We sell to farms, forestry crews and off-road drivers. They need a hand-operated cable come-along puller that one person can carry to a stuck vehicle, a fallen trunk or a slack fence. It drags; it is not for lifting.
We make hand tools and rigging hardware. We have machining, moulding, forging, welding, press work, heat treatment and plating in house, and regular suppliers of castings, gears, chain, webbing, rope, springs, tube and fasteners.

1. Volume: 50,000 a year. Works cost: 14 euros or less, complete.
2. Rated pull between the hooks: 8 kN or more.
3. Effort at the rated pull: 400 N or less from one gloved hand, friction included.
4. Hook travel: 0.8 m or more, and 0.8 m drawn in within 60 full strokes of the handle.
5. The handle may reach no more than 500 mm out from the tool's axis, as it is often used beside a wall or a bank.
6. Length over the hooks, wound right in: 550 mm or less, so that it still pulls when the anchor is close.
7. Each hook takes a shackle or bar of up to 13 mm and keeps it when the pull goes slack.
8. The load can be let out under full pull in steps of 6 mm or less of hook travel, and is held at every moment. With no load, the hook can be pulled out by hand.
9. No part takes a lasting set at 1.5 times the rated pull.
10. If the user goes on pulling far beyond that, the tool must give a plain warning before anything that holds the load breaks.
11. Mass: 3.5 kg or less.
12. It works in rain, mud and frost with no care beyond a little grease.

## Design

**1. What the pull asks of the hand**

I rate the tool at 8.9 kN, a tenth above the request. The proof case is 1.5 × 8.9 = 13.4 kN. The hand gives 400 N at most, so after about 10% friction the ratio from hand to hook must be at least 8,900 / (400 × 0.9) = 25:1.

**2. Two lines of rope, not one**

- A single line carrying 8 kN needs about 1.4 times the rope diameter of two lines, say 6.8 mm. A drum that bends it as gently puts its first layer at a radius of about 27 mm. With the hand at 450 mm, near the reach limit, that takes 8,000 × 27 / 450 = 480 N before friction. It fails.
- A gear stage would mend that, but adds hardened gears and a second shaft.
- A sheave on the load hook halves the rope pull to 4.45 kN. Sheave and cheeks weigh about 0.21 kg.

The rope is 4.8 mm, 7 × 19, galvanised, with an 18 kN breaking load: four times its pull.

**3. A drum between effort and rope life**

The core is 33 mm across and holds three layers of five turns, at radii of 18.9, 22.9 and 26.9 mm. The middle of the grip is 374 mm from the axle. The ratio is 2 × 374 / 18.9 = 39.6 on the first layer and 27.8 on the third, so the hand gives 225 to 320 N before friction and about 356 N after it.

With three turns always left on, twelve turns unwind 1.8 m of rope, or 0.9 m at the hook. Nothing in the model keeps those three on yet: the rope needs a painted mark where they begin. The ratchet wheels serve as flanges: the outer layer ends at 29.3 mm, inside the tooth roots at 30.5 mm.

A larger drum would be kinder to the rope, but would raise the effort.

**4. Eighteen teeth**

On the outer layer one turn moves the hook 84.5 mm, so a 6 mm step needs at least 15 teeth. Eighteen give 4.7 mm. Four of these teeth take 80 degrees and fit the lever's 93 degree swing with overtravel at both ends. With 15 teeth the same swing winds only three, or 72 degrees.

**5. Letting out without a hand near the teeth**

A screw brake would let out smoothly, but its linings dislike mud and cost more. Lifting a pawl by hand under load is unsafe. I use two pawls and a cam.

- Tooth force draws each pawl deeper, so neither can be pulled out under load.
- The drive spring's hook sits in a V slot. Slid to the other end, it lifts the drive pawl.
- Near the end of the forward stroke, the lifted pawl's tongue lands in the cam. The cam swings the fingers onto a tooth and winds up the release spring.
- Once the fingers take the load, that spring throws the stop pawl out. As the lever eases back, the cam slips off the tongue and the stop pawl catches the next tooth.

The timing suffers if the load pushes the two pivots apart. So the frame holes and pivot tubes are bored 8.2 mm for M8 bolts, and the stop pawl's tip stands 1.5 degrees further on.

**6. One strap as the frame**

Two side plates with a welded tail would put a weld beside the swivel, and add an operation. One S355 strap, 25 × 4.5 mm, bent to a U, carries the pull round the tail without a joint. The space across is 45 mm: a 35 mm drum, two 4 mm lever bars and 0.5 mm gaps.

Three M8 bolts clamp 12 mm tubes between the sides. Drum, lever and stop pawl turn on these, so tightening a bolt never pinches a pivot. The rope's dead end is in the frame's narrow nose.

**7. A lever that folds at twice the effort**

The lever is two S235 strips, 25 × 4 mm, forked round the drum. Its weakest section is at the drive pawl's bolt, 307 mm from the hand. The pair folds at 235 × 1,105 / 307 = 846 N, over twice the permitted effort.

**8. Hooks and swivel**

Both hooks are forged 42CrMo4, with a 13 mm bowl radius and a sprung latch. The anchor hook hangs from two link plates on a 15 mm stud that turns in the frame's tail. The stud's 12 mm flats sit between the plates.

**Making, at 50,000 a year**

The cost limit and the volume pay for dies, so most pieces start as strip, bar or tube.

- Frame: pierced flat bar, bent, noses milled round.
- Lever bars, guard, rope guide, latches: progressive dies. Holes stay clear of bends.
- Cheeks and link plates: pressed and pierced.
- Ratchet wheels, pawls, cam: C45, blanked, formed where needed, hardened to 40 HRC, zinc plated and baked. Tooth roots are rounded.
- Drum core: cold forged, then drilled for the rope.
- Hooks: drop forged on a flat parting, with 7 degrees of draft.
- Stud and link pins: cold headed. Sheave: turned from bar.
- Spacers, collars, bush, roller: sawn from tube. The three frame tubes are 42CrMo4, hardened and tempered before plating.
- Grip: moulded TPE, stretched over notches in the lever. Label: printed PVC film.
- Springs: coiled, the drive spring from stainless wire, the others from hard drawn wire.
- Bought: rope with its swaged button, sleeve, bolts, lock nuts, washers, rivets, clevis pins, split pins.

**Assembly**

1. Stake the wheels to the core. One cut corner lets them on one way only, so both rows of teeth line up. Wind on the rope.
2. Rivet the drive pawl together. Set the spring's eye and the pawl's stop rivet in the rear lever bar, then rivet the bars; push on the grip; bolt the pawl into the fork and hook on its spring.
3. Rivet the latches to the hooks.
4. Pass the stud through the frame's tail; rivet on link plates and anchor hook.
5. Put the axle tube through lever and drum, and another through stop pawl, cam, springs and collars.
6. Set the first into the frame from above and the second from below, and hook the stop spring into the strap; add the third tube with its roller, the guard and the bolts.
7. Bolt the guide over the rope and the rope's eye into the nose.
8. Rivet the cheeks; pin in sheave and hook.
9. Grease, proof load, try the let-down, label.

**Check against the brief**

1. Cost: not shown. Strip, dies and bought fasteners serve it, but pieces, treatments and assembly must be costed against the 14 euros.
2. Pull: rated 8.9 kN; to be tested, above all for the axle tube (see 9).
3. Effort: about 356 N on the outer layer at an assumed 10% friction. The limit of 400 N allows 20%, so this isn't shown until friction is measured, on a muddy tool too.
4. Travel: met, 0.9 m against 0.8 m. Strokes: met, about 49 of 60 for 0.8 m. On the outer layer a taut rope meets the pawl's sleeve early and leaves about 88 degrees, just enough for four teeth. If only three wind there, it takes about 55.
5. Reach: met, 423 of 500 mm.
6. Length: met, about 491 of 550 mm.
7. Hooks: met; the latch shuts behind a 15 mm bar.
8. Let-down: 4.7 mm at most, to be tested. With every size at its worst limit the cam may free no tooth, so each tool is tried after its proof load, and the limits on cam, tongue and pawls must be tightened until all free one. Held at every moment: not shown. While the stop pawl is out, only the hand on the lever holds the load; whether the pawl still catches if the hand slips must be worked out and tested. By hand: met, with the rope slack, the drive pawl off, the lever about 30 degrees back and the trigger held.
9. Lasting set: missed to the letter. Small spots at the frame's bends and stud hole, at pin holes and at the lever's edges pass yield. The set is estimated at 0.01 mm in the frame and up to 0.04 mm at the grip. The proof load, pulled through the lever on the outer layer, must use these sets up before delivery, and a second pull must show that no more is added. The buyer must be asked whether sets taken before delivery are allowed; until then the miss stands. The axle tube is the main doubt: the drum presses on it with about 7.6 kN. If that spreads evenly, the tube bends to 3,800 × 13.75 / 133 = 393 MPa at the rated pull, above the yield of S355. Cold-drawn tube yields at about 510 MPa; 1.5 times the pull gives 590 MPa, above even that. So the axle tube is 42CrMo4, hardened and tempered to yield at 750 MPa or more. The other two frame tubes are the same, so that a soft one can't end up under the drum. This costs more, and the axle tube must be tested.
10. Warning: missed on the first layer, otherwise to be tested. The lever folds at about 21 kN on the outer layer and 30 kN on the first. Link plates and stud pin are estimated to break at 33 kN and the rope lines at 36 kN, less perhaps a fifth for the tight bend round the sheave. On the first layer there may thus be no margin, and the hooks may start to open at 22 to 27 kN. By the sum in 9 the axle tube yields at about 17 kN, so its breaking load must be worked out too. Strip much stronger than 235 MPa would spoil it, so I limit its yield to 300 MPa, at which the lever folds at 27 kN on the outer layer, but only at 38 kN on the first, after the link plates. A crush ring under the swivel stud's head, which feels the same pull on every layer, must give way and bare a red band between 13.4 and 22 kN. Its load must be tested, and the frame's tail must move out by the ring's height, or the stop pawl may not lift clear of the teeth; the length has room for that. Ring and tail have to be worked out together: the stiff head presses beside the tail's bends, but a ring that gives all round would bring more of the pull to the middle, which the stud hole weakens.
11. Mass: met, about 3.1 of 3.5 kg; heavy for a tool of this kind.
12. Weather: to be tested. Most steel is zinc plated, and the pivots are plain, loose and unsealed.

The rope bends at only 8 to 11 diameters on the drum and 8 on the sheave. That keeps the tool small but wears the rope fast, and stays open: the buyer must say how many pulls a rope should last, and drum and sheave must grow if it falls short. A worn rope can part and whip, so the sheave's root is 33 mm, like the drum core; a root of 27 mm would bend the rope at 6.6 diameters and make the tool only 6 mm shorter. A bending test at the rated pull must show broken wires well before the rope parts, and the print on the label tells the user to scrap the rope at the first of them.

**Overload: still to be worked out**

The model that follows has no crush ring yet. This holds up release, as do the costing, the measuring of friction, the let-down, the tests of the axle tube, the rope's bending test and the second proof pull.

design.py (build123d, millimetres) builds the pieces and their assembly, and ends with product, the parts list, where each made piece names the folder of its shop programs. Its other words: bodies: what moves as one, the first standing still; joins: how the copies of a body hold; joints: a tree, each at 0 in the pose drawn; stops: copies that meet at the end of a range; couples: gears, screws, belts and cables; followers: pushed along until they touch; springs: their two ends; cables: drawn only; order: each copy with the way it comes from, and how far; show: about six seconds of the product at work; stands: false if it is held, hung or bolted down; mounted: what a wall, door or bench holds; set: formed after fitting; slack: loose by nature, but captive; in_place: wound, tied or threaded where it sits; carries: the load of its use; yearly: how many are made in a year; spec: the ratings, loads, sizes and flows of such a product. Part 1 of 2:

FILE: design.py
"""Cable come-along puller: a lever and two pawls wind wire rope onto a ratchet drum, which draws two hooks together.

Pieces are drawn from the side: x along the pull, y up, z across toward the front.
"""
from itertools import cycle
from math import acos, atan2, copysign, degrees, hypot, radians, tan

from build123d import *


PLAY, RIVET_PLAY = 0.5, 0.2  # beside what turns, and round a rivet
M8_HOLE, M6_HOLE, WASHER_T = 8.5, 6.6, 1.6  # for ISO 7089 washers and ISO 4017 bolts of class 8.8, tightened to 8 and 4 N m so as not to crush the tubes

# Frame
BAR_W, BAR_ROUND = 25, 10
FRAME_T, FRAME_BEND, FRAME_GAP, NOSE_GAP = 4.5, 4.5, 45, 9
NOSE_TIP, NOSE_STEP, NOSE_ANGLE = -139, -73, 75
TAIL_STEP, TAIL_WALL, TAIL_ANGLE = 68, 87, 20
BOLT_PITCH, GUIDE_AT, DEAD_END = 56, -93, -123
M8_CLOSE = 8.2  # the frame and the pivots' tubes sit close on the cross bolts, so that the load hardly parts drum and release cam
LEG_HOLE, LEG_HOLE_AT = 4.5, 41  # under the guard: the stop spring hooks into it
SPACER_D, PIVOT_HOLE = 12, 12.5  # drum, lever and pawls turn on clamped tubes
BUSH_D, BUSH_BORE, COLLAR_D, LOOSE_BORE, GUIDE_SPACER_D, GUIDE_SPACER_BORE = 14, 8.4, 16, 13, 10, 6.4
ROLLER_D, ROLLER_L = 29, 42  # on the tie spacer, it ends the return swing before the drive spring meets the rope guide
GUARD_T, GUARD_DEPTH, GUARD_TOP, GUARD_L, GUARD_FLOOR, GUARD_KNEE, GUARD_WAIST = 1.2, 41, 11, 134, 106, -33, -14
GUIDE_W, GUIDE_T, GUIDE_BEND, GUIDE_TOP = 15, 2, 6, 35
LABEL_L, LABEL_H, LABEL_T, LABEL_ROUND, LABEL_DROP = 74, 21, 0.2, 1.5, 26.5

# Drum and rope
TEETH, TIP_R, ROOT_R, TOOTH_LAND, GULLET, TOOTH_ROUND, WHEEL_T = 18, 37.5, 30.5, 3, 5.5, 1, 4  # land and gullet in degrees
CORE_D, CORE_W = 33, 25
SQUARE, SQUARE_PLAY, SQUARE_ROUND, RIM = 21, 0.2, 3, 1  # the wheels sit on squares whose rims are staked over
KEY_ANGLE = 30  # a fifth flat cuts one corner askew, so that core and wheels go together one way only
ROPE_HOLE, ROPE_HOLE_AT, SEAT_D, SEAT_FLOOR = 5.2, 11.2, 8.2, -3.5  # the seat sinks the rope's stop button below the barrel
SEAT_LIP = 15, 4  # a second plunge takes the feather edge off its mouth
ROPE_D, FERRULE_AT, FERRULE_L, FERRULE_WALL, FERRULE_GROOVE = 4.8, 29, 25, 2, 1
ROPE_LAYERS, ROPE_TURNS, LAYER_RISE, BUTTON_D, BUTTON_L, ROPE_TAIL = 3, 5, 4, 8, 8, 10  # the steel button is swaged to 5/16 in

# Lever
BAR_T, LEVER_TAIL, LEVER_L, FORK_LOW, FORK_HIGH, FORK_BENDS = 4, 15, 420, 112, 178, (100, 24)
PAWL_AT, SPRING_AT = 67, 136
FIRST_RIVET, RIVET_PITCH, LEVER_RIVET = 193, 55, 4
GRIP_L, GRIP_W, GRIP_T, GRIP_ROUND, BEAD_R, BEAD_W, BEAD_RUN = 98, 33, 14, 4.2, 4.5, 40, 12
GRIP_END, GRIP_DRAFT, GRIP_LEAD = 3, 0.5, 0.2
BARBS, BARB_PITCH, BARB_L, BARB_DEPTH, BARB_ROUND = 3, 12, 6, 1.5, 1  # notches in the lever's edges that the stretched grip sinks into
RIBS, RIB_PITCH, RIB_L, RIB_W, RIB_H, RIBS_AT = 22, 3.2, 18, 2.4, 0.6, 52

# Drive pawl: its x runs along the tongue; it pushes a tooth PAWL_LEAD degrees ahead of the lever
PAWL_TILT, PAWL_LEAD, PAWL_TIP, FINGER_T, FINGER_TOP, FINGER_CORNER, FINGER_HEEL = 215, 47, 1.2, 4, 13, 3, 8.7
FINGER_BACK, FINGER_NAPE, FINGER_NOTCH, FINGER_THROAT = (37, -8, 25), (11, 18, -8), (17.7, -10.2, -8), (31, -16, -17)
PAWL_RIVET, PAWL_RIVET_AT = 5, (41, 9.2)
SPUR_L, LIFT_STOP_AT = 23, (46, -3.5)  # the rear finger's spur meets a rivet's head on the lever, which ends the pawl's lift
BRIDGE_T, BRIDGE_W, BRIDGE_BEND, BRIDGE_DEPTH, BRIDGE_WEB = 2, 27, 3, 6.5, (13, 33)
BRIDGE_BOSS, BRIDGE_HEEL, BRIDGE_NAPE, TONGUE_L, TONGUE_W = 10, 6.5, (6, 17, -7), 49, 14  # the tongue works the release cam
SLOT_W, SLOT_DIP, SLOT_RISE, SLOT_THROW, SLOT_RIM = 2.5, 16.5, 20, 7, 4.3  # V slot for the spring's hook: one end engages the pawl, the other lifts it
SPRING_D, SPRING_WIRE, SPRING_HOLE, SPRING_IN_EYE = 9, 1.1, 5, (-9.5, 0, -1.4)  # its hook is deep enough to pass the dip of the slot

# Stop pawl, STOP_TOOTH teeth on from the drive pawl
STOP_T, STOP_W, STOP_BEND, STOP_DEPTH, STOP_WEB, STOP_TILT, STOP_TOOTH = 3, 32, 4.5, 22, (-24, 1), 27, 3
STOP_BOSS, STOP_HEEL, STOP_THROAT = 10, 9, (-29, 8.5, -15)
STOP_LEAD = 1.5  # degrees that its tip stands further on: the loaded drum gives them back in the play of both pivots
TRIGGER_W, TRIGGER_AT, TRIGGER_ANGLE, TRIGGER_L = 14, 8, 63, 16

# Release cam on the stop pawl's pivot
# The tongue of a lifted drive pawl lands between horn and nose: the cam swings the fingers into the teeth,
# and its spring throws the unloaded stop pawl out. The tongue of an engaged pawl passes under the nose.
CAM_T, CAM_HORN, CAM_POCKET, CAM_NOSE, CAM_WAIST = 2, (-10.7, 24.3, 1.5), (-16.2, 18.1, -0.6), (-18.8, 18.5, 0.8), (2, -13.5, -3)
CAM_TAIL, CAM_SLOT, CAM_SLOT_W = 2.5, (-20.5, -2), 4  # its tail rests in the front end of a slot in the stop pawl's web
CAM_HOLE, CAM_HOLE_AT, CAM_HOLE_BOSS = 4, (-9, -11.5), 5.2  # the spring pinches tail and web together, and so hardly loads the pivot

# Swivel
STUD_D, STUD_L, STUD_HOLE, STUD_HEAD_D, STUD_HEAD_H, STUD_EDGE = 15, 27, 15.5, 25, 5, 2  # the head spans the flat of the frame's tail
STUD_FLATS, STUD_NECK = 12, 5  # round in the frame, flat between the link plates
LINK_T, LINK_W, LINK_BAND, LINK_SLOPE, LINK_BACK, LINK_EYE_R, LINK_WAIST = 4, 21, 14, 14, 12.5, 10, (13, 13, -5)
STUD_PIN_AT, HOOK_PIN_AT, STUD_PIN_D, HOOK_PIN_D, PIN_LIP, PIN_HEAD_H, PIN_DIMPLE = 105, 127, 8, 9.5, 1, 2, 1

# Block
CHEEK_T, CHEEK_GAP, CHEEK_R, CHEEK_NOSE_R, BLOCK_PITCH = 3, 10, 23, 16, 50
KEEPER_AT, KEEPER_PITCH, SMALL_RIVET = 31.5, 23, 3
KEEPER_D, KEEPER_BORE = 5, 3.4  # tubes on the rivets space the cheeks and keep the slack rope in
SHEAVE_D, SHEAVE_ROOT, GROOVE_R, GROOVE_FLARE, SHEAVE_CHAMFER = 42, 33, 2.6, 15, 0.4  # groove for 3/16 in rope, bent no tighter than on the drum core
CLEVIS_D, CLEVIS_L, CLEVIS_HOLE, SPLIT_AT, SPLIT_D = 10, 24, 10.5, 18, 3.2  # ISO 2341 pin with an ISO 1234 split pin

# Hooks, about the middle of the bowl: arcs (x, y, radius) from the eye over the back
HOOK_T, HOOK_DRAFT, HOOK_ROUND, BOWL_R, HOOK_TIP = 9, 7, 2.8, 13, (8, -22.5, 4.5)
RUNNING_HOOK = (47.5, 4.5, 11), (39, 22, -8), (0.5, 4.5, 30)
ANCHOR_HOOK = (34, 9.5, 10), (28, 25.5, -7), (-5, 13, 22), (7.5, 8.5, 35)
LUG_R, LUG_T, LUG_ROOT, LATCH_AT = 4.5, 2.8, (32, 3, 5.5), (28.5, -5.5)
LATCH_T, LATCH_W, LATCH_DEPTH, LATCH_L, LATCH_TILT = 1, 14, 6.5, 25, 10  # it shuts behind a 15 mm bar with 1 mm to spare

# Torsion springs, with length, heading and crank of arm and leg: on trigger and frame, on cam and stop pawl, on hook and latch
STOP_SPRING = dict(wire=1.5, radius=7.5, coils=5, pitch=-2, start=-2, arm=(25, -18, 0), leg=(13, 156, 14.7), double=False)
RELEASE_SPRING = dict(wire=1.6, radius=7.7, coils=1, pitch=2.4, start=2, arm=(13, 259, 7), leg=(35, 229, 0), double=False)
LATCH_SPRING = dict(wire=0.8, radius=3.8, coils=4, pitch=0.82, start=1.85, arm=(14, 147.5, 1.85), leg=(18, 194, 0), double=True)
STOP_PRELOAD, RELEASE_PRELOAD, LATCH_PRELOAD = 50, 15, 44  # degrees, for 160, 160 and 55 N mm

AXLE_HEIGHT, LEVER_ANGLE, EYE_ANGLE, BACKLASH = 56, 62, 198, 2.5  # with the rope slack, the teeth stand off both pawls, the drive pawl by the backlash
SHEAVE_AT, BLOCK_ANGLE, ANCHOR_ANGLE, SPLIT_ANGLE = (-190, 17.5), 57, 231, -85
ROPE_CREST, ROPE_IN_GUIDE, ROPE_BOW_R, ROPE_LOOP_R = (-12, 39), 30, 22.5, 20  # the slack rope over the drum, under the guide and round the sheave
LEVER_SWING, PAWL_LIFT, STOP_LIFT, CAM_SWING, LATCH_SWING = (-4, 89), 15, 13, 28, (-60, 0)
RATED_PULL, HAND_FORCE, TRAVEL = 8900, 400, (-14, 900)  # pulling ends where the block reaches the ferrule

# What follows from the sizes
UP, DOWN, FLIP = (Align.CENTER, Align.CENTER, Align.MIN), (Align.CENTER, Align.CENTER, Align.MAX), Rot(180, 0, 0)
ACROSS = Plane(origin=(0, 0, 0), x_dir=(0, 0, -1), z_dir=(1, 0, 0))
TOOTH, WHEEL_ANGLE, SLOT_TILT = 360 / TEETH, LEVER_ANGLE - PAWL_LEAD, -PAWL_LIFT / 2
GUARD_W, NOSE_W, BLOCK_W = FRAME_GAP + 2 * FRAME_T + 2 * GUARD_T, NOSE_GAP + 2 * FRAME_T, CHEEK_GAP + 2 * CHEEK_T
FORK_W, SHEAVE_W, COLLAR_L = FRAME_GAP - 2 * PLAY, CHEEK_GAP - 2 * PLAY, (FRAME_GAP - STOP_W) / 2 - PLAY
FORK_GAP, LINK_GRIP, LINK_PITCH, STUD_CROSS = FORK_W - 2 * BAR_T, STUD_FLATS + 2 * LINK_T, HOOK_PIN_AT - STUD_PIN_AT, STUD_PIN_AT - TAIL_WALL
SIDE, NOSE, LEG, TAIL = (FRAME_GAP + FRAME_T) / 2, (NOSE_GAP + FRAME_T) / 2, (FORK_GAP + BAR_T) / 2, TAIL_WALL + FRAME_T / 2
FRAME_LINE = [(NOSE_TIP, NOSE), (NOSE_STEP - (SIDE - NOSE) / tan(radians(NOSE_ANGLE)), NOSE), (NOSE_STEP, SIDE),
              (TAIL_STEP, SIDE), (TAIL, SIDE - (TAIL - TAIL_STEP) * tan(radians(TAIL_ANGLE)))]
FRAME_BOLTS = -BOLT_PITCH, 0, BOLT_PITCH
FRAME_HOLES = [(DEAD_END, M8_HOLE), (GUIDE_AT, M6_HOLE), (LEG_HOLE_AT, LEG_HOLE), *((x, M8_CLOSE) for x in FRAME_BOLTS)]
LAYERS = [(CORE_D + ROPE_D) / 2 + k * LAYER_RISE for k in range(ROPE_LAYERS)]
LEVER_LINE = [(-LEVER_TAIL, LEG), (FORK_LOW, LEG), (FORK_HIGH, BAR_T / 2), (LEVER_L, BAR_T / 2)]
LEVER_RIVETS = [FIRST_RIVET + k * RIVET_PITCH for k in range(3)]
LEVER_HOLES = [(0, PIVOT_HOLE), (PAWL_AT, M8_HOLE), *((x, LEVER_RIVET + RIVET_PLAY) for x in LEVER_RIVETS)]
FORK_ANGLE = degrees(atan2(FORK_GAP / 2, FORK_HIGH - FORK_LOW))
SPRING_ANCHOR = Vector(SPRING_AT, 0, LEG - (SPRING_AT - FORK_LOW) * tan(radians(FORK_ANGLE)))
SPRING_EYE = FLIP * Pos(SPRING_ANCHOR) * Rot(0, FORK_ANGLE - 90, 0)
SPRING_START = Vector(SLOT_RISE, SLOT_THROW).rotate(Axis.Z, SLOT_TILT) + (PAWL_AT, 0, (BRIDGE_W - BRIDGE_T) / 2)
SPRING_RUN = (SPRING_EYE * Pos(SPRING_IN_EYE)).position - SPRING_START
TRIGGER_KNEE = TRIGGER_AT, STOP_T / 2 - STOP_DEPTH
LINK_HOLES = [(0, STUD_PIN_D + RIVET_PLAY), (LINK_PITCH, HOOK_PIN_D + RIVET_PLAY)]
KEEPERS = [(-KEEPER_AT, side * KEEPER_PITCH / 2) for side in (1, -1)]


# ---- Shapes that several pieces share

def turned(x, y, angle, about=(0, 0)):
    """The point (x, y), turned by an angle and set off from another point."""
    point = Vector(x, y).rotate(Axis.Z, angle) + Vector(about)
    return point.X, point.Y


def both_sides(half):
    return [*half, *[(x, -y, *radius) for x, y, *radius in reversed(half)]]


def outline(*arcs):
    """A face whose edge runs anticlockwise over arcs (x, y, radius) and their common tangents; a negative radius is hollow."""
    runs = []
    for (x, y, r), (u, v, s) in zip(arcs, arcs[1:] + arcs[:1]):
        normal = degrees(atan2(v - y, u - x) - acos((r - s) / hypot(u - x, v - y)))
        runs.append((turned(r, 0, normal, (x, y)), turned(s, 0, normal, (u, v))))
    with BuildSketch() as face:
        with BuildLine():
            for (start, end), (following, _) in zip(runs, runs[1:] + runs[:1]):
                TangentArc(end, following, tangent=Line(start, end) % 1)
        make_face()
    return face.sketch


def strip(line, thickness, *radii):
    """The edge of a strip whose middle follows a line, with one inside radius for all bends or one for each."""
    with BuildSketch() as edge:
        with BuildLine():
            FilletPolyline(line, radius=[radius + thickness / 2 for radius, _ in zip(cycle(radii), line[1:-1])])
        trace(line_width=thickness)
    return edge.sketch


def channel(front, rear, web, width, depth, thickness, radius):
    """Sheet folded to a U: a web from x to x, its outside at y = -depth, and two sides that start where the bends end."""
    z, y, rise = (width - thickness) / 2, thickness / 2 - depth, radius + thickness / 2
    with BuildPart() as folded:
        with BuildSketch(ACROSS.offset(web[0])):
            with BuildLine():
                RadiusArc((z, y + rise), (z - rise, y), rise)
                Line((z - rise, y), (rise - z, y))
                RadiusArc((rise - z, y), (-z, y + rise), rise)
            trace(line_width=thickness)
        extrude(amount=web[1] - web[0], dir=(1, 0, 0))
        for side, middle in ((front, z), (rear, -z)):
            with BuildSketch(Plane.XY.offset(middle)):
                add(side)
            extrude(amount=thickness / 2, both=True)
    return folded.part


def tube(outside, bore, length, align=Align.CENTER):
    with BuildPart() as piece:
        Cylinder(outside / 2, length, align=align)
        Hole(bore / 2)
    return piece.part


def wire_form(path, diameter):
    with BuildPart() as form:
        with BuildSketch(Plane(path @ 0, z_dir=path % 0)):
            Circle(diameter / 2)
        sweep(path=path)
    return form.part


def wrap(coils, arm, leg):
    """Degrees of wire in a torsion spring's coil, which runs clockwise from the arm to the leg."""
    return 360 * coils + 180 + arm[1] - leg[1]


def torsion_path(wire, radius, coils, pitch, start, arm, leg, double):
    """The coil starts at z = start and climbs by its pitch; the cranks point away from it."""
    side, corner = copysign(1, pitch), 2 * wire
    coil = Rot(0, 0, arm[1] - 90) * Helix(abs(pitch), abs(pitch) * wrap(coils, arm, leg) / 360, radius, center=(0, 0, abs(start)), lefthand=True)
    with BuildLine() as path:
        for end, (length, angle, crank), way in ((coil @ 1, leg, 1), (coil @ 0, arm, -1)):
            knee = end + turned(length, 0, angle)
            FilletPolyline(knee + (0, 0, way * crank), knee, end, radius=corner) if crank else Line(knee, end)
        add(coil)
        if double:
            mirror(about=Plane.XY)
    return Wire(path.edges()) if side > 0 else Wire(path.edges()).mirror(Plane.XY)


# ---- Frame

def make_frame():
    with BuildPart() as frame:
        with BuildSketch(Plane.XZ):
            add(strip(both_sides(FRAME_LINE), FRAME_T, FRAME_BEND))
        extrude(amount=BAR_W / 2, both=True)
        fillet(frame.edges().filter_by(Axis.Z).group_by(Axis.X)[0], BAR_ROUND)
        for x, d in FRAME_HOLES:
            with Locations((x, 0)):
                Hole(d / 2)
        with BuildSketch(ACROSS.offset(TAIL_WALL)):
            Circle(STUD_HOLE / 2)
        extrude(amount=FRAME_T, mode=Mode.SUBTRACT)
    return frame.part


def guard_fold():
    half, floor, foot = GUARD_L / 2, GUARD_FLOOR / 2, 2 * GUARD_T - GUARD_DEPTH
    with BuildSketch() as side:
        Polygon((0, foot), (floor, foot), (floor, GUARD_KNEE), (half, GUARD_WAIST), (half, GUARD_TOP), (0, GUARD_TOP), align=None)
        fillet([corner for corner in side.vertices() if corner.X > 1 and corner.Y > foot + 1], BAR_ROUND)
        mirror(about=Plane.YZ)
        with GridLocations(BOLT_PITCH, 0, len(FRAME_BOLTS), 1):
            Circle(M8_HOLE / 2, mode=Mode.SUBTRACT)
    return side.sketch, side.sketch, (-floor, floor), GUARD_W, GUARD_DEPTH, GUARD_T, GUARD_T


def make_guard():
    return channel(*guard_fold())


def guide_fold():
    foot = GUIDE_T + GUIDE_BEND - GUIDE_TOP
    with BuildSketch() as side:
        with Locations((0, foot)):
            Rectangle(GUIDE_W, BAR_W / 2 - foot, align=(Align.CENTER, Align.MIN))
        fillet(side.vertices().group_by(Axis.Y)[-1], GUIDE_T / 2)
        Circle(M6_HOLE / 2, mode=Mode.SUBTRACT)
    return side.sketch, side.sketch, (-GUIDE_W / 2, GUIDE_W / 2), NOSE_W + 2 * GUIDE_T, GUIDE_TOP, GUIDE_T, GUIDE_BEND


def make_rope_guide():
    return channel(*guide_fold())


def make_label():
    """Its print tells the user to scrap the rope at the first broken wire."""
    with BuildPart() as label:
        with BuildSketch():
            RectangleRounded(LABEL_L, LABEL_H, LABEL_ROUND)
        extrude(amount=LABEL_T)
    return label.part


def make_frame_spacer():
    return tube(SPACER_D, M8_CLOSE, FRAME_GAP)


def make_stop_roller():
    return tube(ROLLER_D, LOOSE_BORE, ROLLER_L)


def make_guide_spacer():
    return tube(GUIDE_SPACER_D, GUIDE_SPACER_BORE, NOSE_GAP)


def make_eye_bush():
    return tube(BUSH_D, BUSH_BORE, NOSE_GAP)


# ---- Drum

def keyed_square(flats, radius):
    """Its cut corner sets the teeth of both wheels in line, and the rope hole the way the rope winds."""
    with BuildSketch() as square:
        Rectangle(flats, flats)
        with Locations(Rot(0, 0, KEY_ANGLE) * Pos(flats, 0)):
            Rectangle(flats, flats, mode=Mode.SUBTRACT)
        fillet(square.vertices(), radius)
    return square.sketch


def make_ratchet_wheel():
    tooth = (TIP_R, -TOOTH_LAND), (TIP_R, 0), (ROOT_R, 0), (ROOT_R, GULLET)
    with BuildPart() as wheel:
        with BuildSketch() as face:
            Polygon(*[turned(r, 0, k * TOOTH + angle) for k in range(TEETH) for r, angle in tooth], align=None)
            fillet(face.vertices(), TOOTH_ROUND)
            add(keyed_square(SQUARE, SQUARE_ROUND), mode=Mode.SUBTRACT)
        extrude(amount=WHEEL_T / 2, both=True)
    return wheel.part


def make_drum_core():
    with BuildPart() as core:
        with BuildSketch(Plane.XY.offset(CORE_W / 2)):
            add(keyed_square(SQUARE - SQUARE_PLAY, SQUARE_ROUND))
        extrude(amount=WHEEL_T)
        with BuildSketch(Plane.XY.offset(CORE_W / 2 + WHEEL_T)):
            add(keyed_square(SQUARE + 2 * RIM, SQUARE_ROUND + RIM))
        extrude(amount=RIM)
        mirror(about=Plane.XY)
        Cylinder(CORE_D / 2, CORE_W)
        Hole(PIVOT_HOLE / 2)
        with Locations(Plane.XZ.offset(-SEAT_FLOOR) * Pos(-ROPE_HOLE_AT, 0)):
            Cylinder(SEAT_D / 2, CORE_D, align=DOWN, mode=Mode.SUBTRACT)
            Hole(ROPE_HOLE / 2)
        with Locations(Plane.XZ.offset(-SEAT_LIP[1]) * Pos(-SEAT_LIP[0], 0)):
            Cylinder(SEAT_D / 2, CORE_D, align=DOWN, mode=Mode.SUBTRACT)
    return core.part


# ---- Lever

def lever_barbs():
    notch = outline((0, BARB_ROUND - BARB_DEPTH, BARB_ROUND), (0, BARB_ROUND, BARB_ROUND), (-BARB_L, BARB_DEPTH, BARB_ROUND))
    with BuildSketch() as barbs:
        with Locations(*[(LEVER_L - (k + 1) * BARB_PITCH, BAR_W / 2) for k in range(BARBS)]):
            add(notch)
        mirror(about=Plane.XZ)
    return barbs.sketch

def make_front_lever_bar():
    with BuildPart() as bar:
        with BuildSketch(Plane.XZ):
            add(strip(LEVER_LINE, BAR_T, *FORK_BENDS))
        extrude(amount=BAR_W / 2, both=True)
        fillet(bar.edges().filter_by(Axis.Z).group_by(Axis.X)[0], BAR_ROUND)
        fillet(bar.edges().filter_by(Axis.Z).group_by(Axis.X)[-1], BAR_T / 2)
        with BuildSketch():
            add(lever_barbs())
        extrude(amount=BAR_T, mode=Mode.SUBTRACT)
        for x, d in LEVER_HOLES:
            with Locations((x, 0)):
                Hole(d / 2)
    return bar.part


def make_rear_lever_bar():
    with BuildPart() as bar:
        add(make_front_lever_bar())
        with Locations(Pos(SPRING_ANCHOR) * Rot(0, FORK_ANGLE, 0)):
            Hole(SPRING_HOLE / 2)
        with Locations(FLIP * Pos(LIFT_STOP_AT)):
            Hole((PAWL_RIVET + RIVET_PLAY) / 2)
    return bar.part


def grip_pocket():
    """It narrows from the lever's size at the mouth, so that the soft grip is stretched on."""
    with BuildPart() as pocket:
        with BuildSketch(ACROSS):
            RectangleRounded(2 * BAR_T + GRIP_LEAD, BAR_W + GRIP_LEAD, 1)
        extrude(amount=GRIP_L - GRIP_END, taper=GRIP_DRAFT)
    return pocket.part

def make_grip():
    bead, blend = BEAD_R - BEAD_W / 2, -GRIP_W / 2 - BEAD_R
    edge = (BEAD_R, bead, BEAD_R), (BEAD_RUN, blend, -BEAD_R), (GRIP_L - BEAD_RUN, blend, -BEAD_R), (GRIP_L - BEAD_R, bead, BEAD_R)
    with BuildPart() as grip:
        with BuildSketch():
            add(outline(*both_sides(edge)))
        extrude(amount=GRIP_T / 2, both=True)
        fillet(grip.edges().filter_by(Axis.Z, reverse=True), GRIP_ROUND)
        with BuildSketch(Pos(RIBS_AT, 0, GRIP_T / 2), FLIP * Pos(RIBS_AT, 0, GRIP_T / 2)):
            with GridLocations(RIB_PITCH, 0, RIBS, 1):
                Rectangle(RIB_W, RIB_L)
        extrude(amount=RIB_H, taper=40)
        add(grip_pocket(), mode=Mode.SUBTRACT)
    return grip.part


# ---- Pawls

def in_tooth(axle, angle):
    """The arc of a pawl's tip, lying in the root of the tooth whose face stands at this angle."""
    return (*turned(ROOT_R + PAWL_TIP, PAWL_TIP, angle, axle), PAWL_TIP)


def make_pawl_finger():
    axle, face, edge = turned(-PAWL_AT, 0, -PAWL_TILT), -PAWL_TILT - PAWL_LEAD, BAR_W / 2 - FINGER_CORNER
    relief = (*turned(TIP_R + 1, -2 * PAWL_TIP, face, axle), -2 * PAWL_TIP)
    corners = (FINGER_TOP - FINGER_CORNER, -edge), (FINGER_TOP - FINGER_CORNER, edge), (-SPUR_L, edge)
    with BuildPart() as finger:
        with BuildSketch():
            add(outline(in_tooth(axle, face), relief, (*PAWL_RIVET_AT, FINGER_HEEL), FINGER_BACK, FINGER_NAPE,
                        *[(*turned(*corner, -PAWL_TILT), FINGER_CORNER) for corner in corners], FINGER_NOTCH, FINGER_THROAT))
        extrude(amount=FINGER_T / 2, both=True)
        Hole(PIVOT_HOLE / 2)
        with Locations(PAWL_RIVET_AT):
            Hole((PAWL_RIVET + RIVET_PLAY) / 2)
    return finger.part


def bridge_side(*seats):
    foot = BRIDGE_T + BRIDGE_BEND - BRIDGE_DEPTH
    sole = (BRIDGE_WEB[0], foot - BRIDGE_BEND, -BRIDGE_BEND), (BRIDGE_WEB[1], foot + BRIDGE_HEEL, BRIDGE_HEEL)
    with BuildSketch() as side:
        add(outline(*sole, (*PAWL_RIVET_AT, BRIDGE_HEEL), BRIDGE_NAPE, *[(*seat, SLOT_RIM) for seat in seats], (0, 0, BRIDGE_BOSS)))
        Circle(PIVOT_HOLE / 2, mode=Mode.SUBTRACT)
        with Locations(PAWL_RIVET_AT):
            Circle((PAWL_RIVET + RIVET_PLAY) / 2, mode=Mode.SUBTRACT)
        for seat in seats:
            add(outline((*seat, SLOT_W / 2), (*turned(SLOT_DIP, 0, SLOT_TILT - PAWL_TILT), SLOT_W / 2)), mode=Mode.SUBTRACT)
    return side.sketch


def bridge_fold():
    seats = [turned(SLOT_RISE, side * SLOT_THROW, SLOT_TILT - PAWL_TILT) for side in (-1, 1)]
    return bridge_side(*seats), bridge_side(), BRIDGE_WEB, BRIDGE_W, BRIDGE_DEPTH, BRIDGE_T, BRIDGE_BEND


def tongue():
    """Seen square to the bridge's web, from which it runs on between the wheels."""
    with BuildSketch() as flat:
        with Locations((BRIDGE_WEB[1], 0)):
            Rectangle(TONGUE_L - BRIDGE_WEB[1], TONGUE_W, align=(Align.MIN, Align.CENTER))
        fillet(flat.vertices().group_by(Axis.X)[-1], BRIDGE_T)
    return flat.sketch


def make_pawl_bridge():
    with BuildPart() as bridge:
        add(channel(*bridge_fold()))
        with BuildSketch(Plane.XZ.offset(BRIDGE_DEPTH)):
            add(tongue())
        extrude(amount=-BRIDGE_T)
    return bridge.part


def make_pawl_sleeve():
    return tube(SPACER_D, M8_CLOSE, FORK_GAP)


def make_drive_spring():
    return tube(SPRING_D, SPRING_D - 2 * SPRING_WIRE, SPRING_RUN.length, UP)


def stop_fold():
    foot, face = STOP_T + STOP_BEND - STOP_DEPTH, WHEEL_ANGLE - STOP_TOOTH * TOOTH - STOP_TILT
    tip = in_tooth(turned(-BOLT_PITCH, 0, -STOP_TILT), face - STOP_LEAD)
    chin = tip[0] + (foot + PAWL_TIP - tip[1]) / tan(radians(face)), foot + PAWL_TIP, PAWL_TIP
    with BuildSketch() as side:
        add(outline(tip, chin, (STOP_WEB[1], foot + STOP_HEEL, STOP_HEEL), (0, 0, STOP_BOSS), STOP_THROAT))
        Circle(PIVOT_HOLE / 2, mode=Mode.SUBTRACT)
    return side.sketch, side.sketch, STOP_WEB, STOP_W, STOP_DEPTH, STOP_T, STOP_BEND


def trigger_line():
    return [(STOP_WEB[1], TRIGGER_KNEE[1]), TRIGGER_KNEE, turned(TRIGGER_L, 0, -TRIGGER_ANGLE, TRIGGER_KNEE)]


def cam_slot():
    with BuildSketch() as slot:
        with Locations((sum(CAM_SLOT) / 2, 0)):
            RectangleRounded(CAM_SLOT[1] - CAM_SLOT[0], CAM_SLOT_W, PLAY)
    return slot.sketch


def make_stop_pawl():
    with BuildPart() as pawl:
        add(channel(*stop_fold()))
        with BuildSketch():
            add(strip(trigger_line(), STOP_T, STOP_BEND))
        extrude(amount=TRIGGER_W / 2, both=True)
        end = pawl.faces().sort_by_distance(trigger_line()[-1])[0]
        fillet(end.edges().filter_by(Axis.Z, reverse=True), STOP_T)
        with BuildSketch(Plane.XZ.offset(STOP_DEPTH)):
            add(cam_slot())
        extrude(amount=-STOP_T, mode=Mode.SUBTRACT)
    return pawl.part


def make_pawl_collar():
    return tube(COLLAR_D, LOOSE_BORE, COLLAR_L)


def make_stop_spring():
    return wire_form(torsion_path(**STOP_SPRING), STOP_SPRING["wire"])


def make_release_cam():
    tail = turned(CAM_SLOT[0] + CAM_TAIL, STOP_T / 2 - STOP_DEPTH, STOP_TILT)
    with BuildPart() as cam:
        with BuildSketch():
            add(outline((0, 0, STOP_BOSS), CAM_HORN, CAM_POCKET, CAM_NOSE, (*CAM_HOLE_AT, CAM_HOLE_BOSS), (*tail, CAM_TAIL), CAM_WAIST))
        extrude(amount=CAM_T / 2, both=True)
        Hole(PIVOT_HOLE / 2)
        with Locations(CAM_HOLE_AT):
            Hole(CAM_HOLE / 2)
    return cam.part


def make_release_spring():
    return wire_form(torsion_path(**RELEASE_SPRING), RELEASE_SPRING["wire"])


# ---- Hooks

def hook_forging(arcs):
    with BuildPart() as forging:
        with BuildSketch():
            add(outline(*arcs, HOOK_TIP, (0, 0, -BOWL_R)))
        extrude(amount=HOOK_T / 2, taper=HOOK_DRAFT)
        fillet(forging.edges().group_by(Axis.Z)[-1], HOOK_ROUND)
        with BuildSketch():
            add(outline((*LATCH_AT, LUG_R), LUG_ROOT))
        extrude(amount=LUG_T / 2, taper=HOOK_DRAFT)
        mirror(about=Plane.XY)
    return forging.part


def hook(arcs, eye_hole):
    with BuildPart() as drilled:
        add(hook_forging(arcs))
        with Locations(arcs[0][:2]):
            Hole(eye_hole / 2)
        with Locations(LATCH_AT):
            Hole((SMALL_RIVET + RIVET_PLAY) / 2)
    return drilled.part


def make_running_hook():
    return hook(RUNNING_HOOK, CLEVIS_HOLE)


def make_anchor_hook():
    return hook(ANCHOR_HOOK, HOOK_PIN_D + PLAY)


def latch_fold():
    foot, tip = 2 * LATCH_T - LATCH_DEPTH, LATCH_T - LATCH_L
    with BuildSketch() as side:
        add(outline((0, 0, LUG_R), (tip, foot + LATCH_T / 2, LATCH_T), (tip, -LATCH_DEPTH, LATCH_T), (0, -LATCH_DEPTH, LUG_R)))
        split(bisect_by=Plane.XZ.offset(-foot), keep=Keep.BOTTOM)
        Circle((SMALL_RIVET + RIVET_PLAY) / 2, mode=Mode.SUBTRACT)
    return side.sketch, side.sketch, (-LATCH_L, LUG_R), LATCH_W, LATCH_DEPTH, LATCH_T, LATCH_T


def make_latch():
    return channel(*latch_fold())


def make_latch_spring():
    return wire_form(torsion_path(**LATCH_SPRING), LATCH_SPRING["wire"])


# ---- Swivel

def link_outline():
    corner = LINK_T / 2
    return outline((LINK_PITCH, 0, LINK_EYE_R), *both_sides([LINK_WAIST, (corner - LINK_BACK, LINK_W / 2 - corner, corner)]))


def link_section():
    """A flat band whose edges are pressed in round the stud."""
    knee = -LINK_T / 2, LINK_BAND / 2
    return strip(both_sides([turned(0, LINK_W, -LINK_SLOPE, knee), knee]), LINK_T, LINK_T)


def make_link_plate():
    with BuildPart() as plate:
        with BuildSketch(ACROSS):
            add(link_section())
        extrude(amount=2 * LINK_PITCH, both=True)
        with BuildSketch():
            add(link_outline())
        extrude(amount=LINK_W, both=True, mode=Mode.INTERSECT)
        for x, d in LINK_HOLES:
            with Locations((x, 0)):
                Hole(d / 2)
    return plate.part


def make_swivel_stud():
    with BuildPart() as stud:
        Cylinder(STUD_HEAD_D / 2, STUD_HEAD_H, align=DOWN)
        Cylinder(STUD_D / 2, STUD_L, align=UP)
        fillet(stud.edges().sort_by(Axis.Z)[0], STUD_EDGE)
        with BuildSketch(Plane.XY.offset(STUD_NECK)):
            with GridLocations(STUD_FLATS + STUD_D, 0, 2, 1):
                Rectangle(STUD_D, STUD_D)
        extrude(amount=STUD_L, mode=Mode.SUBTRACT)
        with Locations(Plane.YZ * Pos(0, STUD_CROSS)):
            Hole((STUD_PIN_D + RIVET_PLAY) / 2)
    return stud.part


def link_pin(d):
    with BuildPart() as pin:
        with Locations((0, 0, LINK_GRIP / 2)):
            Cylinder(d / 2 + PIN_LIP, PIN_HEAD_H, align=UP)
        fillet(pin.edges().sort_by(Axis.Z)[-1], PIN_LIP)
        mirror(about=Plane.XY)
        Cylinder(d / 2, LINK_GRIP)
        with Locations((0, 0, LINK_GRIP / 2 + PIN_HEAD_H)):
            Cone(0, d / 4, PIN_DIMPLE, align=DOWN, mode=Mode.SUBTRACT)
    return pin.part


def make_stud_pin():
    return link_pin(STUD_PIN_D)


def make_hook_pin():
    return link_pin(HOOK_PIN_D)


# ---- Block

def make_cheek():
    with BuildPart() as cheek:
        with BuildSketch():
            add(outline((0, 0, CHEEK_R), (-BLOCK_PITCH, 0, CHEEK_NOSE_R)))
        extrude(amount=CHEEK_T / 2, both=True)
        with Locations((0, 0), (-BLOCK_PITCH, 0)):
            Hole(CLEVIS_HOLE / 2)
        with Locations(*KEEPERS):
            Hole((SMALL_RIVET + RIVET_PLAY) / 2)
    return cheek.part


def make_rope_keeper():
    return tube(KEEPER_D, KEEPER_BORE, CHEEK_GAP)


def make_sheave():
    groove = SHEAVE_ROOT / 2 + GROOVE_R, 0
    with BuildPart() as sheave:
        Cylinder(SHEAVE_D / 2, SHEAVE_W)
        Hole(CLEVIS_HOLE / 2)
        chamfer(sheave.edges().filter_by(GeomType.CIRCLE), SHEAVE_CHAMFER)
        with BuildSketch(Plane.XZ):
            add(outline((*groove, GROOVE_R), *[(*turned(SHEAVE_W, 0, side * GROOVE_FLARE, groove), GROOVE_R) for side in (-1, 1)]))
        revolve(axis=Axis.Z, mode=Mode.SUBTRACT)
    return sheave.part


# ---- Bought parts

def hexagon(flats, height):
    with BuildPart() as head:
        Cylinder(0.58 * flats, height, align=UP)
        chamfer(head.edges().filter_by(GeomType.CIRCLE), 0.07 * flats)
        with BuildSketch():
            RegularPolygon(flats / 2, 6, major_radius=False)
        extrude(amount=height, mode=Mode.INTERSECT)
    return head.part


def bolt(d, length):
    with BuildPart() as screw:
        add(hexagon(*{6: (10, 4), 8: (13, 5.3)}[d]))
        Cylinder(d / 2, length, align=DOWN)
        chamfer(screw.edges().sort_by(Axis.Z)[0], 0.6)
    return screw.part


def lock_nut(d):
    flats, height, crown, overall = {6: (10, 5.2, 9.4, 7), 8: (13, 6.8, 12.2, 9.2)}[d]
    with BuildPart() as nut:
        add(hexagon(flats, height))
        Cylinder(crown / 2, overall, align=UP)
        fillet(nut.edges().sort_by(Axis.Z)[-1], d / 6)
        Hole(d / 2)
    return nut.part


def rivet(d, grip):
    with BuildPart() as piece:
        with BuildSketch(Plane.XZ):
            with BuildLine():
                half = Polyline((0, 0.6 * d), (0, -grip / 2), (d / 2, -grip / 2), (d / 2, 0), (1.75 * d / 2, 0))
                TangentArc(half @ 0, half @ 1, tangent=(1, 0))
            make_face()
        revolve(axis=Axis.Z)
        mirror(about=Plane.XY.offset(-grip / 2))
    return piece.part


def split_pin(d, grip, legs, spread):
    """Along x through the work, its legs spread."""
    knee = grip / 2 + d / 4, 0.24 * d
    half = turned(legs, 0, spread, knee), knee, (-grip / 2 - 0.3, knee[1]), (-grip / 2 - d / 2, 0.7 * d), (-grip / 2 - 1.7 * d, 0.7 * d)
    radii = [d / 4, d / 4, 0.65 * d, 0.65 * d]
    with BuildLine() as path:
        FilletPolyline(both_sides(half), radius=radii + radii[::-1])
    return wire_form(path.wire(), 0.46 * d)


def make_washer():
    return tube(16, 8.4, WASHER_T, UP)


def make_clevis_pin():
    with BuildPart() as pin:
        Cylinder(0.9 * CLEVIS_D, 0.4 * CLEVIS_D, align=DOWN)
        Cylinder(CLEVIS_D / 2, CLEVIS_L, align=UP)
        chamfer([pin.edges().sort_by(Axis.Z)[end] for end in (0, -1)], 0.8)
        with Locations(Plane.YZ * Pos(0, SPLIT_AT)):
            Hole(SPLIT_D / 2)
    return pin.part


def make_rope_coil():
    with BuildPart() as coil:
        with BuildSketch(Plane.XZ):
            with Locations(((LAYERS[0] + LAYERS[-1]) / 2, 0)):
                Rectangle(LAYERS[-1] - LAYERS[0], CORE_W - ROPE_D)
                with GridLocations(LAYER_RISE, (CORE_W - PLAY) / ROPE_TURNS, ROPE_LAYERS, ROPE_TURNS):
                    Circle(ROPE_D / 2)
        revolve(axis=Axis.Z)
        with Locations(Plane.XZ.offset(-SEAT_FLOOR) * Pos(-ROPE_HOLE_AT, 0)):
            Cylinder(BUTTON_D / 2, BUTTON_L, align=DOWN)
            Cylinder(ROPE_D / 2, SEAT_FLOOR + CORE_D / 2, align=UP)
    return coil.part


def make_rope_eye():
    strand = ROPE_D / 2 + 0.05
    with BuildLine() as path:
        bow = CenterArc((0, 0), BUSH_D / 2 + PLAY + strand, 75, 105)
        throat = Spline(bow @ 0, (FERRULE_AT, strand), tangents=(-(bow % 0), (1, 0)))
        mirror(about=Plane.XZ)
        Line(throat @ 1, (FERRULE_AT + FERRULE_L + ROPE_TAIL, strand))
        Line((FERRULE_AT, -strand), (FERRULE_AT + FERRULE_L, -strand))
    return wire_form(path.wire(), ROPE_D)


def make_ferrule():
    strand, lobe = ROPE_D / 2 + 0.05, ROPE_D / 2 + FERRULE_WALL
    waist = lobe + FERRULE_GROOVE / 2
    with BuildPart() as ferrule:
        with BuildSketch(Plane.YZ):
            add(outline((strand, 0, lobe), (0, waist, -FERRULE_GROOVE), (-strand, 0, lobe), (0, -waist, -FERRULE_GROOVE)))
            SlotCenterToCenter(ROPE_D + 0.1, ROPE_D, mode=Mode.SUBTRACT)
        extrude(amount=FERRULE_L)
    return ferrule.part


# ---- Where each body stands

axle = Pos(0, 0, AXLE_HEIGHT) * Rot(90, 0, 0)
drum = axle * Rot(0, 0, WHEEL_ANGLE - BACKLASH)
lever = axle * Rot(0, 0, LEVER_ANGLE)
drive_pawl = lever * Pos(PAWL_AT, 0) * Rot(0, 0, PAWL_TILT)
drive_spring = lever * Plane(SPRING_START, x_dir=SPRING_RUN.cross(Axis.Y.direction), z_dir=SPRING_RUN).location
guide, stop_axis, link, anchor_eye = (axle * Pos(x, 0) for x in (GUIDE_AT, BOLT_PITCH, STUD_PIN_AT, HOOK_PIN_AT))
rope_eye = axle * Pos(DEAD_END, 0) * Rot(0, 0, EYE_ANGLE)
anchor_hook = anchor_eye * Rot(0, 0, ANCHOR_ANGLE) * FLIP * Pos(ANCHOR_HOOK[0][:2]).inverse()
block = axle * Pos(SHEAVE_AT) * Rot(0, 0, BLOCK_ANGLE)
running_eye = block * Pos(-BLOCK_PITCH, 0) * Rot(0, 0, -BLOCK_ANGLE)
running_hook = running_eye * Pos(RUNNING_HOOK[0][:2]).inverse()
latch_axes = [place * Pos(LATCH_AT) for place in (anchor_hook, running_hook)]
clevis_axes = [place * Rot(0, 0, SPLIT_ANGLE) * Pos(0, 0, -BLOCK_W / 2) for place in (block, running_eye)]


def copies(piece, places):
    return [place * piece for place in places]

def pair(piece, place, apart):
    return copies(piece, [place * Pos(0, 0, side * apart / 2) for side in (1, -1)])


if __name__ == "__main__":
    assembly = Compound(children=[
        axle * make_frame(),  # Frame-1
        axle * make_guard(),  # Guard-1
        axle * Pos(0, -LABEL_DROP, GUARD_W / 2) * make_label(),  # Label-1
        *copies(make_frame_spacer(), [axle * Pos(x, 0) for x in FRAME_BOLTS]),  # Frame spacer
        axle * Pos(-BOLT_PITCH, 0) * make_stop_roller(),  # Stop roller-1
        *copies(bolt(8, 70), [axle * Pos(x, 0, -GUARD_W / 2) * FLIP for x in FRAME_BOLTS]),  # Frame bolt
        *copies(make_washer(), [axle * Pos(x, 0, GUARD_W / 2) for x in FRAME_BOLTS]),  # Washer
        *copies(lock_nut(8), [axle * Pos(x, 0, GUARD_W / 2 + WASHER_T) for x in FRAME_BOLTS]),  # Lock nut
        guide * FLIP * make_rope_guide(),  # Rope guide-1
        guide * make_guide_spacer(),  # Guide spacer-1
        guide * FLIP * Pos(0, 0, NOSE_W / 2 + GUIDE_T) * bolt(6, 30),  # Guide bolt-1
        guide * Pos(0, 0, NOSE_W / 2 + GUIDE_T) * lock_nut(6),  # Guide nut-1
        rope_eye * make_eye_bush(),  # Eye bush-1
        rope_eye * FLIP * Pos(0, 0, NOSE_W / 2) * bolt(8, 30),  # Dead-end bolt-1
        rope_eye * Pos(0, 0, NOSE_W / 2) * lock_nut(8),  # Lock nut-4

        rope_eye * make_rope_eye(),  # Rope eye-1
        rope_eye * Pos(FERRULE_AT, 0) * make_ferrule(),  # Ferrule-1
        drum * make_drum_core(),  # Drum core-1
        *pair(make_ratchet_wheel(), drum, CORE_W + WHEEL_T),  # Ratchet wheel
        drum * make_rope_coil(),  # Rope coil-1
        lever * make_front_lever_bar(),  # Front lever bar-1
        lever * FLIP * make_rear_lever_bar(),  # Rear lever bar-1
        *copies(rivet(LEVER_RIVET, 2 * BAR_T), [lever * Pos(x, 0, BAR_T) for x in LEVER_RIVETS]),  # Lever rivet
        lever * Pos(*LIFT_STOP_AT, -FORK_GAP / 2) * rivet(PAWL_RIVET, BAR_T),  # Stop rivet-1
        lever * Pos(LEVER_L + GRIP_END - GRIP_L, 0) * make_grip(),  # Grip-1
        drive_pawl * make_pawl_sleeve(),  # Pawl sleeve-1
        drive_pawl * FLIP * Pos(0, 0, FORK_W / 2) * bolt(8, 55),  # Pawl bolt-1
        drive_pawl * Pos(0, 0, FORK_W / 2) * lock_nut(8),  # Lock nut-5
        *pair(make_pawl_finger(), drive_pawl, BRIDGE_W + FINGER_T),  # Pawl finger
        drive_pawl * make_pawl_bridge(),  # Pawl bridge-1
        *copies(rivet(PAWL_RIVET, FINGER_T + BRIDGE_T), [drive_pawl * Pos(*PAWL_RIVET_AT, z) for z in (BRIDGE_W / 2 + FINGER_T, BRIDGE_T - BRIDGE_W / 2)]),  # Pawl rivet
        lever * SPRING_EYE * split_pin(SPRING_HOLE, BAR_T, legs=8, spread=90),  # Spring eye-1
        drive_spring * make_drive_spring(),  # Drive spring-1
        stop_axis * Rot(0, 0, STOP_TILT) * make_stop_pawl(),  # Stop pawl-1
        stop_axis * make_stop_spring(),  # Stop spring-1
        stop_axis * make_release_cam(),  # Release cam-1
        stop_axis * make_release_spring(),  # Release spring-1
        *pair(make_pawl_collar(), stop_axis, STOP_W + PLAY + COLLAR_L),  # Pawl collar
        stop_axis * Pos(0, 0, (STOP_W - COLLAR_L - PLAY) / 2 - STOP_T) * make_pawl_collar(),  # Pawl collar-3
        axle * ACROSS.offset(TAIL_WALL).location * make_swivel_stud(),  # Swivel stud-1
        *copies(make_link_plate(), [link * side * Pos(0, 0, STUD_FLATS / 2) for side in (Pos(), FLIP)]),  # Link plate
        link * make_stud_pin(),  # Stud pin-1
        anchor_eye * make_hook_pin(),  # Hook pin-1
        anchor_hook * make_anchor_hook(),  # Anchor hook-1
        *pair(make_cheek(), block, CHEEK_GAP + CHEEK_T),  # Cheek
        *copies(make_rope_keeper(), [block * Pos(keeper) for keeper in KEEPERS]),  # Rope keeper
        *copies(rivet(SMALL_RIVET, BLOCK_W), [block * Pos(*keeper, BLOCK_W / 2) for keeper in KEEPERS]),  # Block rivet
        block * make_sheave(),  # Sheave-1
        *copies(make_clevis_pin(), clevis_axes),  # Clevis pin
        *copies(split_pin(SPLIT_D, CLEVIS_D, legs=9, spread=20), [place * Pos(0, 0, SPLIT_AT) for place in clevis_axes]),  # Split pin
        running_hook * make_running_hook(),  # Running hook-1
        *copies(make_latch(), [place * Rot(0, 0, LATCH_TILT) for place in latch_axes]),  # Latch
        *copies(make_latch_spring(), latch_axes),  # Latch spring
        *copies(rivet(SMALL_RIVET, LATCH_W), [place * Pos(0, 0, LATCH_W / 2) for place in latch_axes]),  # Latch rivet
    ])


# ---- The product

def at(place, *point):
    return tuple((place * Pos(*point)).position)


def heading(place, angle):
    return (place * Rot(0, 0, angle)).x_axis.direction


def each(name, count=2):
    return [f"{name}-{k + 1}" for k in range(count)]


def made(material, *names, finish="zinc steel", **more):
    return {name: {"folder": name.lower().replace(" ", "_"), "material": material, "finish": finish, **more} for name in names}


def hinge(name, on, place, **more):
    return {"name": name, "type": "hinge", "on": on, "moves": name, "at": at(place), "axis": place.z_axis.direction, **more}


def torsion(copy, spring, place, arm_on, leg_on):
    path = torsion_path(**spring)
    return {"copy": copy, "from": [arm_on, at(place, path @ (0.5 if spring["double"] else 1))], "to": [leg_on, at(place, path @ 0)]}


def rope(body, place, x, y, angle, z=0):
    return [body, at(place, x, y, z), heading(place, angle)]


def round_sheave(body, radius, angle):
    return rope(body, axle, *turned(radius, 0, angle, SHEAVE_AT), angle + 90)


def put(way, *names):
    return {"put": names, "from": way, "travel": 110}


def group(name, first, *steps):
    return {"group": name, "steps": [{"put": [first]}, *steps]}


def stroke(unwound):
    """The stop pawl holds while the lever clicks back; the fingers take up the load; the lever winds four teeth in."""
    return [{"move": {"lever": STROKE + 2 * OVERTRAVEL, "drum": unwound - STOP_LEAD, "stop pawl": 0}, "seconds": 0.5},
            {"move": {"lever": STROKE - STOP_LEAD, "drive pawl": 0, "stop pawl": 0}, "seconds": 0.1},
            {"move": {"lever": -OVERTRAVEL, "drum": unwound - STROKE - OVERTRAVEL, "drive pawl": 0}, "seconds": 0.7}]


def let_down(unwound):
    """The cam sets the lifted fingers on a tooth; they take the load, the stop pawl springs out, and it catches the next tooth."""
    out, held = PAWLS_OFF["stop pawl"], -STOP_LEAD
    poses = ((LEVER_BACK["lever"], held, PAWL_LIFT, 0, 0), (11, held, 12.5, 0, 0), (7, held, 6, 14, 0), (0, held, 0, 25.5, 0), (-2, -2, 0, 27.5, 0),
             (-OVERTRAVEL, -OVERTRAVEL, 0, 16.5, out), (4, 4, 0, 8, out), (7, 7, 0, 0, out), (TOOTH + held, TOOTH + held, 0, 0, 0))
    return [{"move": {**LEVER_BACK, "drum": unwound + held, "stop pawl": 0}, "seconds": 0.3},
            *[{"move": {"lever": swing, "drum": unwound + turn, "drive pawl": lift, "release cam": cam, "stop pawl": stop}, "seconds": 0.15}
              for swing, turn, lift, cam, stop in poses]]


FRONT, REAR, ABOVE, BELOW, AHEAD, BEHIND = (0, -1, 0), (0, 1, 0), (0, 0, 1), (0, 0, -1), (-1, 0, 0), (1, 0, 0)
OVERTRAVEL, STROKE, PAID_OUT, PAWLS_OFF = 3, 4 * TOOTH, 20 * TOOTH + BACKLASH, {"drive pawl": PAWL_LIFT, "stop pawl": STOP_LIFT - 1}
LEVER_BACK = {"lever": 1.5 * TOOTH}  # for spooling by hand: the tongue is clear of the release cam
hauling_line = [rope("drum", drum, -ROPE_HOLE_AT, 0, 270), rope("frame", axle, LAYERS[1], 0, 90, -ROPE_D), rope("frame", axle, *ROPE_CREST, 180, -2 * ROPE_D),
                rope("frame", guide, 0, ROPE_IN_GUIDE, 180), round_sheave("block", ROPE_BOW_R, 152), round_sheave("sheave pin", ROPE_LOOP_R, 190)]
standing_line = [hauling_line[-1], round_sheave("sheave", ROPE_LOOP_R, 235), rope("rope eye", rope_eye, FERRULE_AT + FERRULE_L, -ROPE_D / 2, 180)]

product = {
    "name": "Cable come-along puller",
    "yearly": 50000,
    "stands": False,
    "mounted": ["Anchor hook-1"],
    "pieces": {
        **made("structural steel S355", "Frame", "Link plate", "Cheek"),
        **made("mild steel S235", "Front lever bar", "Rear lever bar"),
        **made("alloy steel 42CrMo4", "Frame spacer"),  # hardened and tempered to yield at 750 MPa or more, for the drum's axle
        **made("structural steel S355", "Pawl sleeve"),
        **made("steel DC01", "Guard", "Rope guide", "Latch"),
        **made("mild steel S235", "Guide spacer", "Eye bush", "Pawl collar", "Rope keeper"),
        **made("steel C45", "Ratchet wheel", "Pawl finger", "Pawl bridge", "Stop pawl", "Release cam"),
        **made("alloy steel 42CrMo4", "Anchor hook", "Running hook"),
        **made("aluminium 6061-T6", "Stop roller", finish="aluminium"),
        **made("cold-heading steel C10C", "Drum core", set=True),
        **made("bolt steel 23MnB4", "Swivel stud"),
        **made("bolt steel 23MnB4", "Stud pin", "Hook pin", set=True),
        **made("free-cutting steel 11SMnPb30", "Sheave"),
        **made("stainless spring steel 301", "Drive spring", finish="stainless steel"),
        **made("spring steel", "Stop spring", "Release spring", "Latch spring", flexible=True),
        **made("TPE", "Grip", finish="#dc2f38 plastic"),
        **made("PVC", "Label", finish="#e2401c plastic"),
        "Frame bolt": {"bought": "ISO4017 M8x70"}, "Pawl bolt": {"bought": "ISO4017 M8x55"}, "Dead-end bolt": {"bought": "ISO4017 M8x30"},
        "Guide bolt": {"bought": "ISO4017 M6x30"}, "Lock nut": {"bought": "ISO7040 M8"}, "Guide nut": {"bought": "ISO7040 M6"},
        "Washer": {"bought": "ISO7089 M8"}, "Lever rivet": {"bought": "RIVET 4x8"}, "Pawl rivet": {"bought": "RIVET 5x6"},
        "Block rivet": {"bought": "RIVET 3x16"}, "Latch rivet": {"bought": "RIVET 3x14"}, "Stop rivet": {"bought": "RIVET 5x4"},
        "Clevis pin": {"bought": "clevis pin ISO 2341 B 10 x 24", "material": "steel", "finish": "zinc steel"},
        "Split pin": {"bought": "split pin ISO 1234 3.2 x 20", "material": "steel", "finish": "zinc steel", "set": True},
        "Spring eye": {"bought": "split pin ISO 1234 5 x 22", "material": "steel", "finish": "zinc steel", "set": True},  # its legs are nipped short and laid flat on the bar
        "Rope coil": {"bought": "galvanised wire rope 7x19, 4.8 x 2650, 18 kN, with swaged stop", "material": "steel", "finish": "steel", "grams": 200},
        "Rope eye": {"bought": "eye end of the galvanised wire rope", "material": "steel", "finish": "steel", "grams": 15},  # coil, both cables and eye are one rope
        "Ferrule": {"bought": "aluminium oval sleeve for 3/16 in rope, as swaged", "material": "aluminium", "finish": "aluminium"},
    },
    "bodies": {
        "frame": ["Frame-1"],
        "drum": ["Drum core-1", *each("Ratchet wheel"), "Rope coil-1"],
        "lever": ["Front lever bar-1", "Rear lever bar-1", *each("Lever rivet", 3), "Stop rivet-1", "Grip-1", "Pawl sleeve-1", "Pawl bolt-1", "Lock nut-5", "Spring eye-1", "Drive spring-1"],
        "drive pawl": [*each("Pawl finger"), "Pawl bridge-1", *each("Pawl rivet")],
        "stop pawl": ["Stop pawl-1", "Release spring-1"],
        "release cam": ["Release cam-1"],
        "swivel": ["Swivel stud-1", *each("Link plate"), "Stud pin-1", "Hook pin-1"],
        "anchor hook": ["Anchor hook-1", "Latch spring-1"],
        "anchor latch": ["Latch-1", "Latch rivet-1"],
        "rope eye": ["Rope eye-1", "Ferrule-1"],
        "sheave pin": ["Clevis pin-1", "Split pin-1"],
        "sheave": ["Sheave-1"],
        "block": [*each("Cheek"), *each("Rope keeper"), *each("Block rivet"), "Clevis pin-2", "Split pin-2"],
        "running hook": ["Running hook-1", "Latch spring-2"],
        "running latch": ["Latch-2", "Latch rivet-2"],
    },
    "joins": [
        ["Label-1", "Guard-1", "glue"], ["Grip-1", "Front lever bar-1", "press"], ["Grip-1", "Rear lever bar-1", "press"],
        ["Ferrule-1", "Rope eye-1", "crimp"], ["Rope coil-1", "Drum core-1", "linked"],
        *[[pin, plate, "stake"] for pin in ("Stud pin-1", "Hook pin-1") for plate in each("Link plate")],  # riveted
        *[["Drum core-1", wheel, "stake"] for wheel in each("Ratchet wheel")],
        *[[pin, cheek, "stake"] for pin in each("Block rivet") for cheek in each("Cheek")],  # riveted
    ],
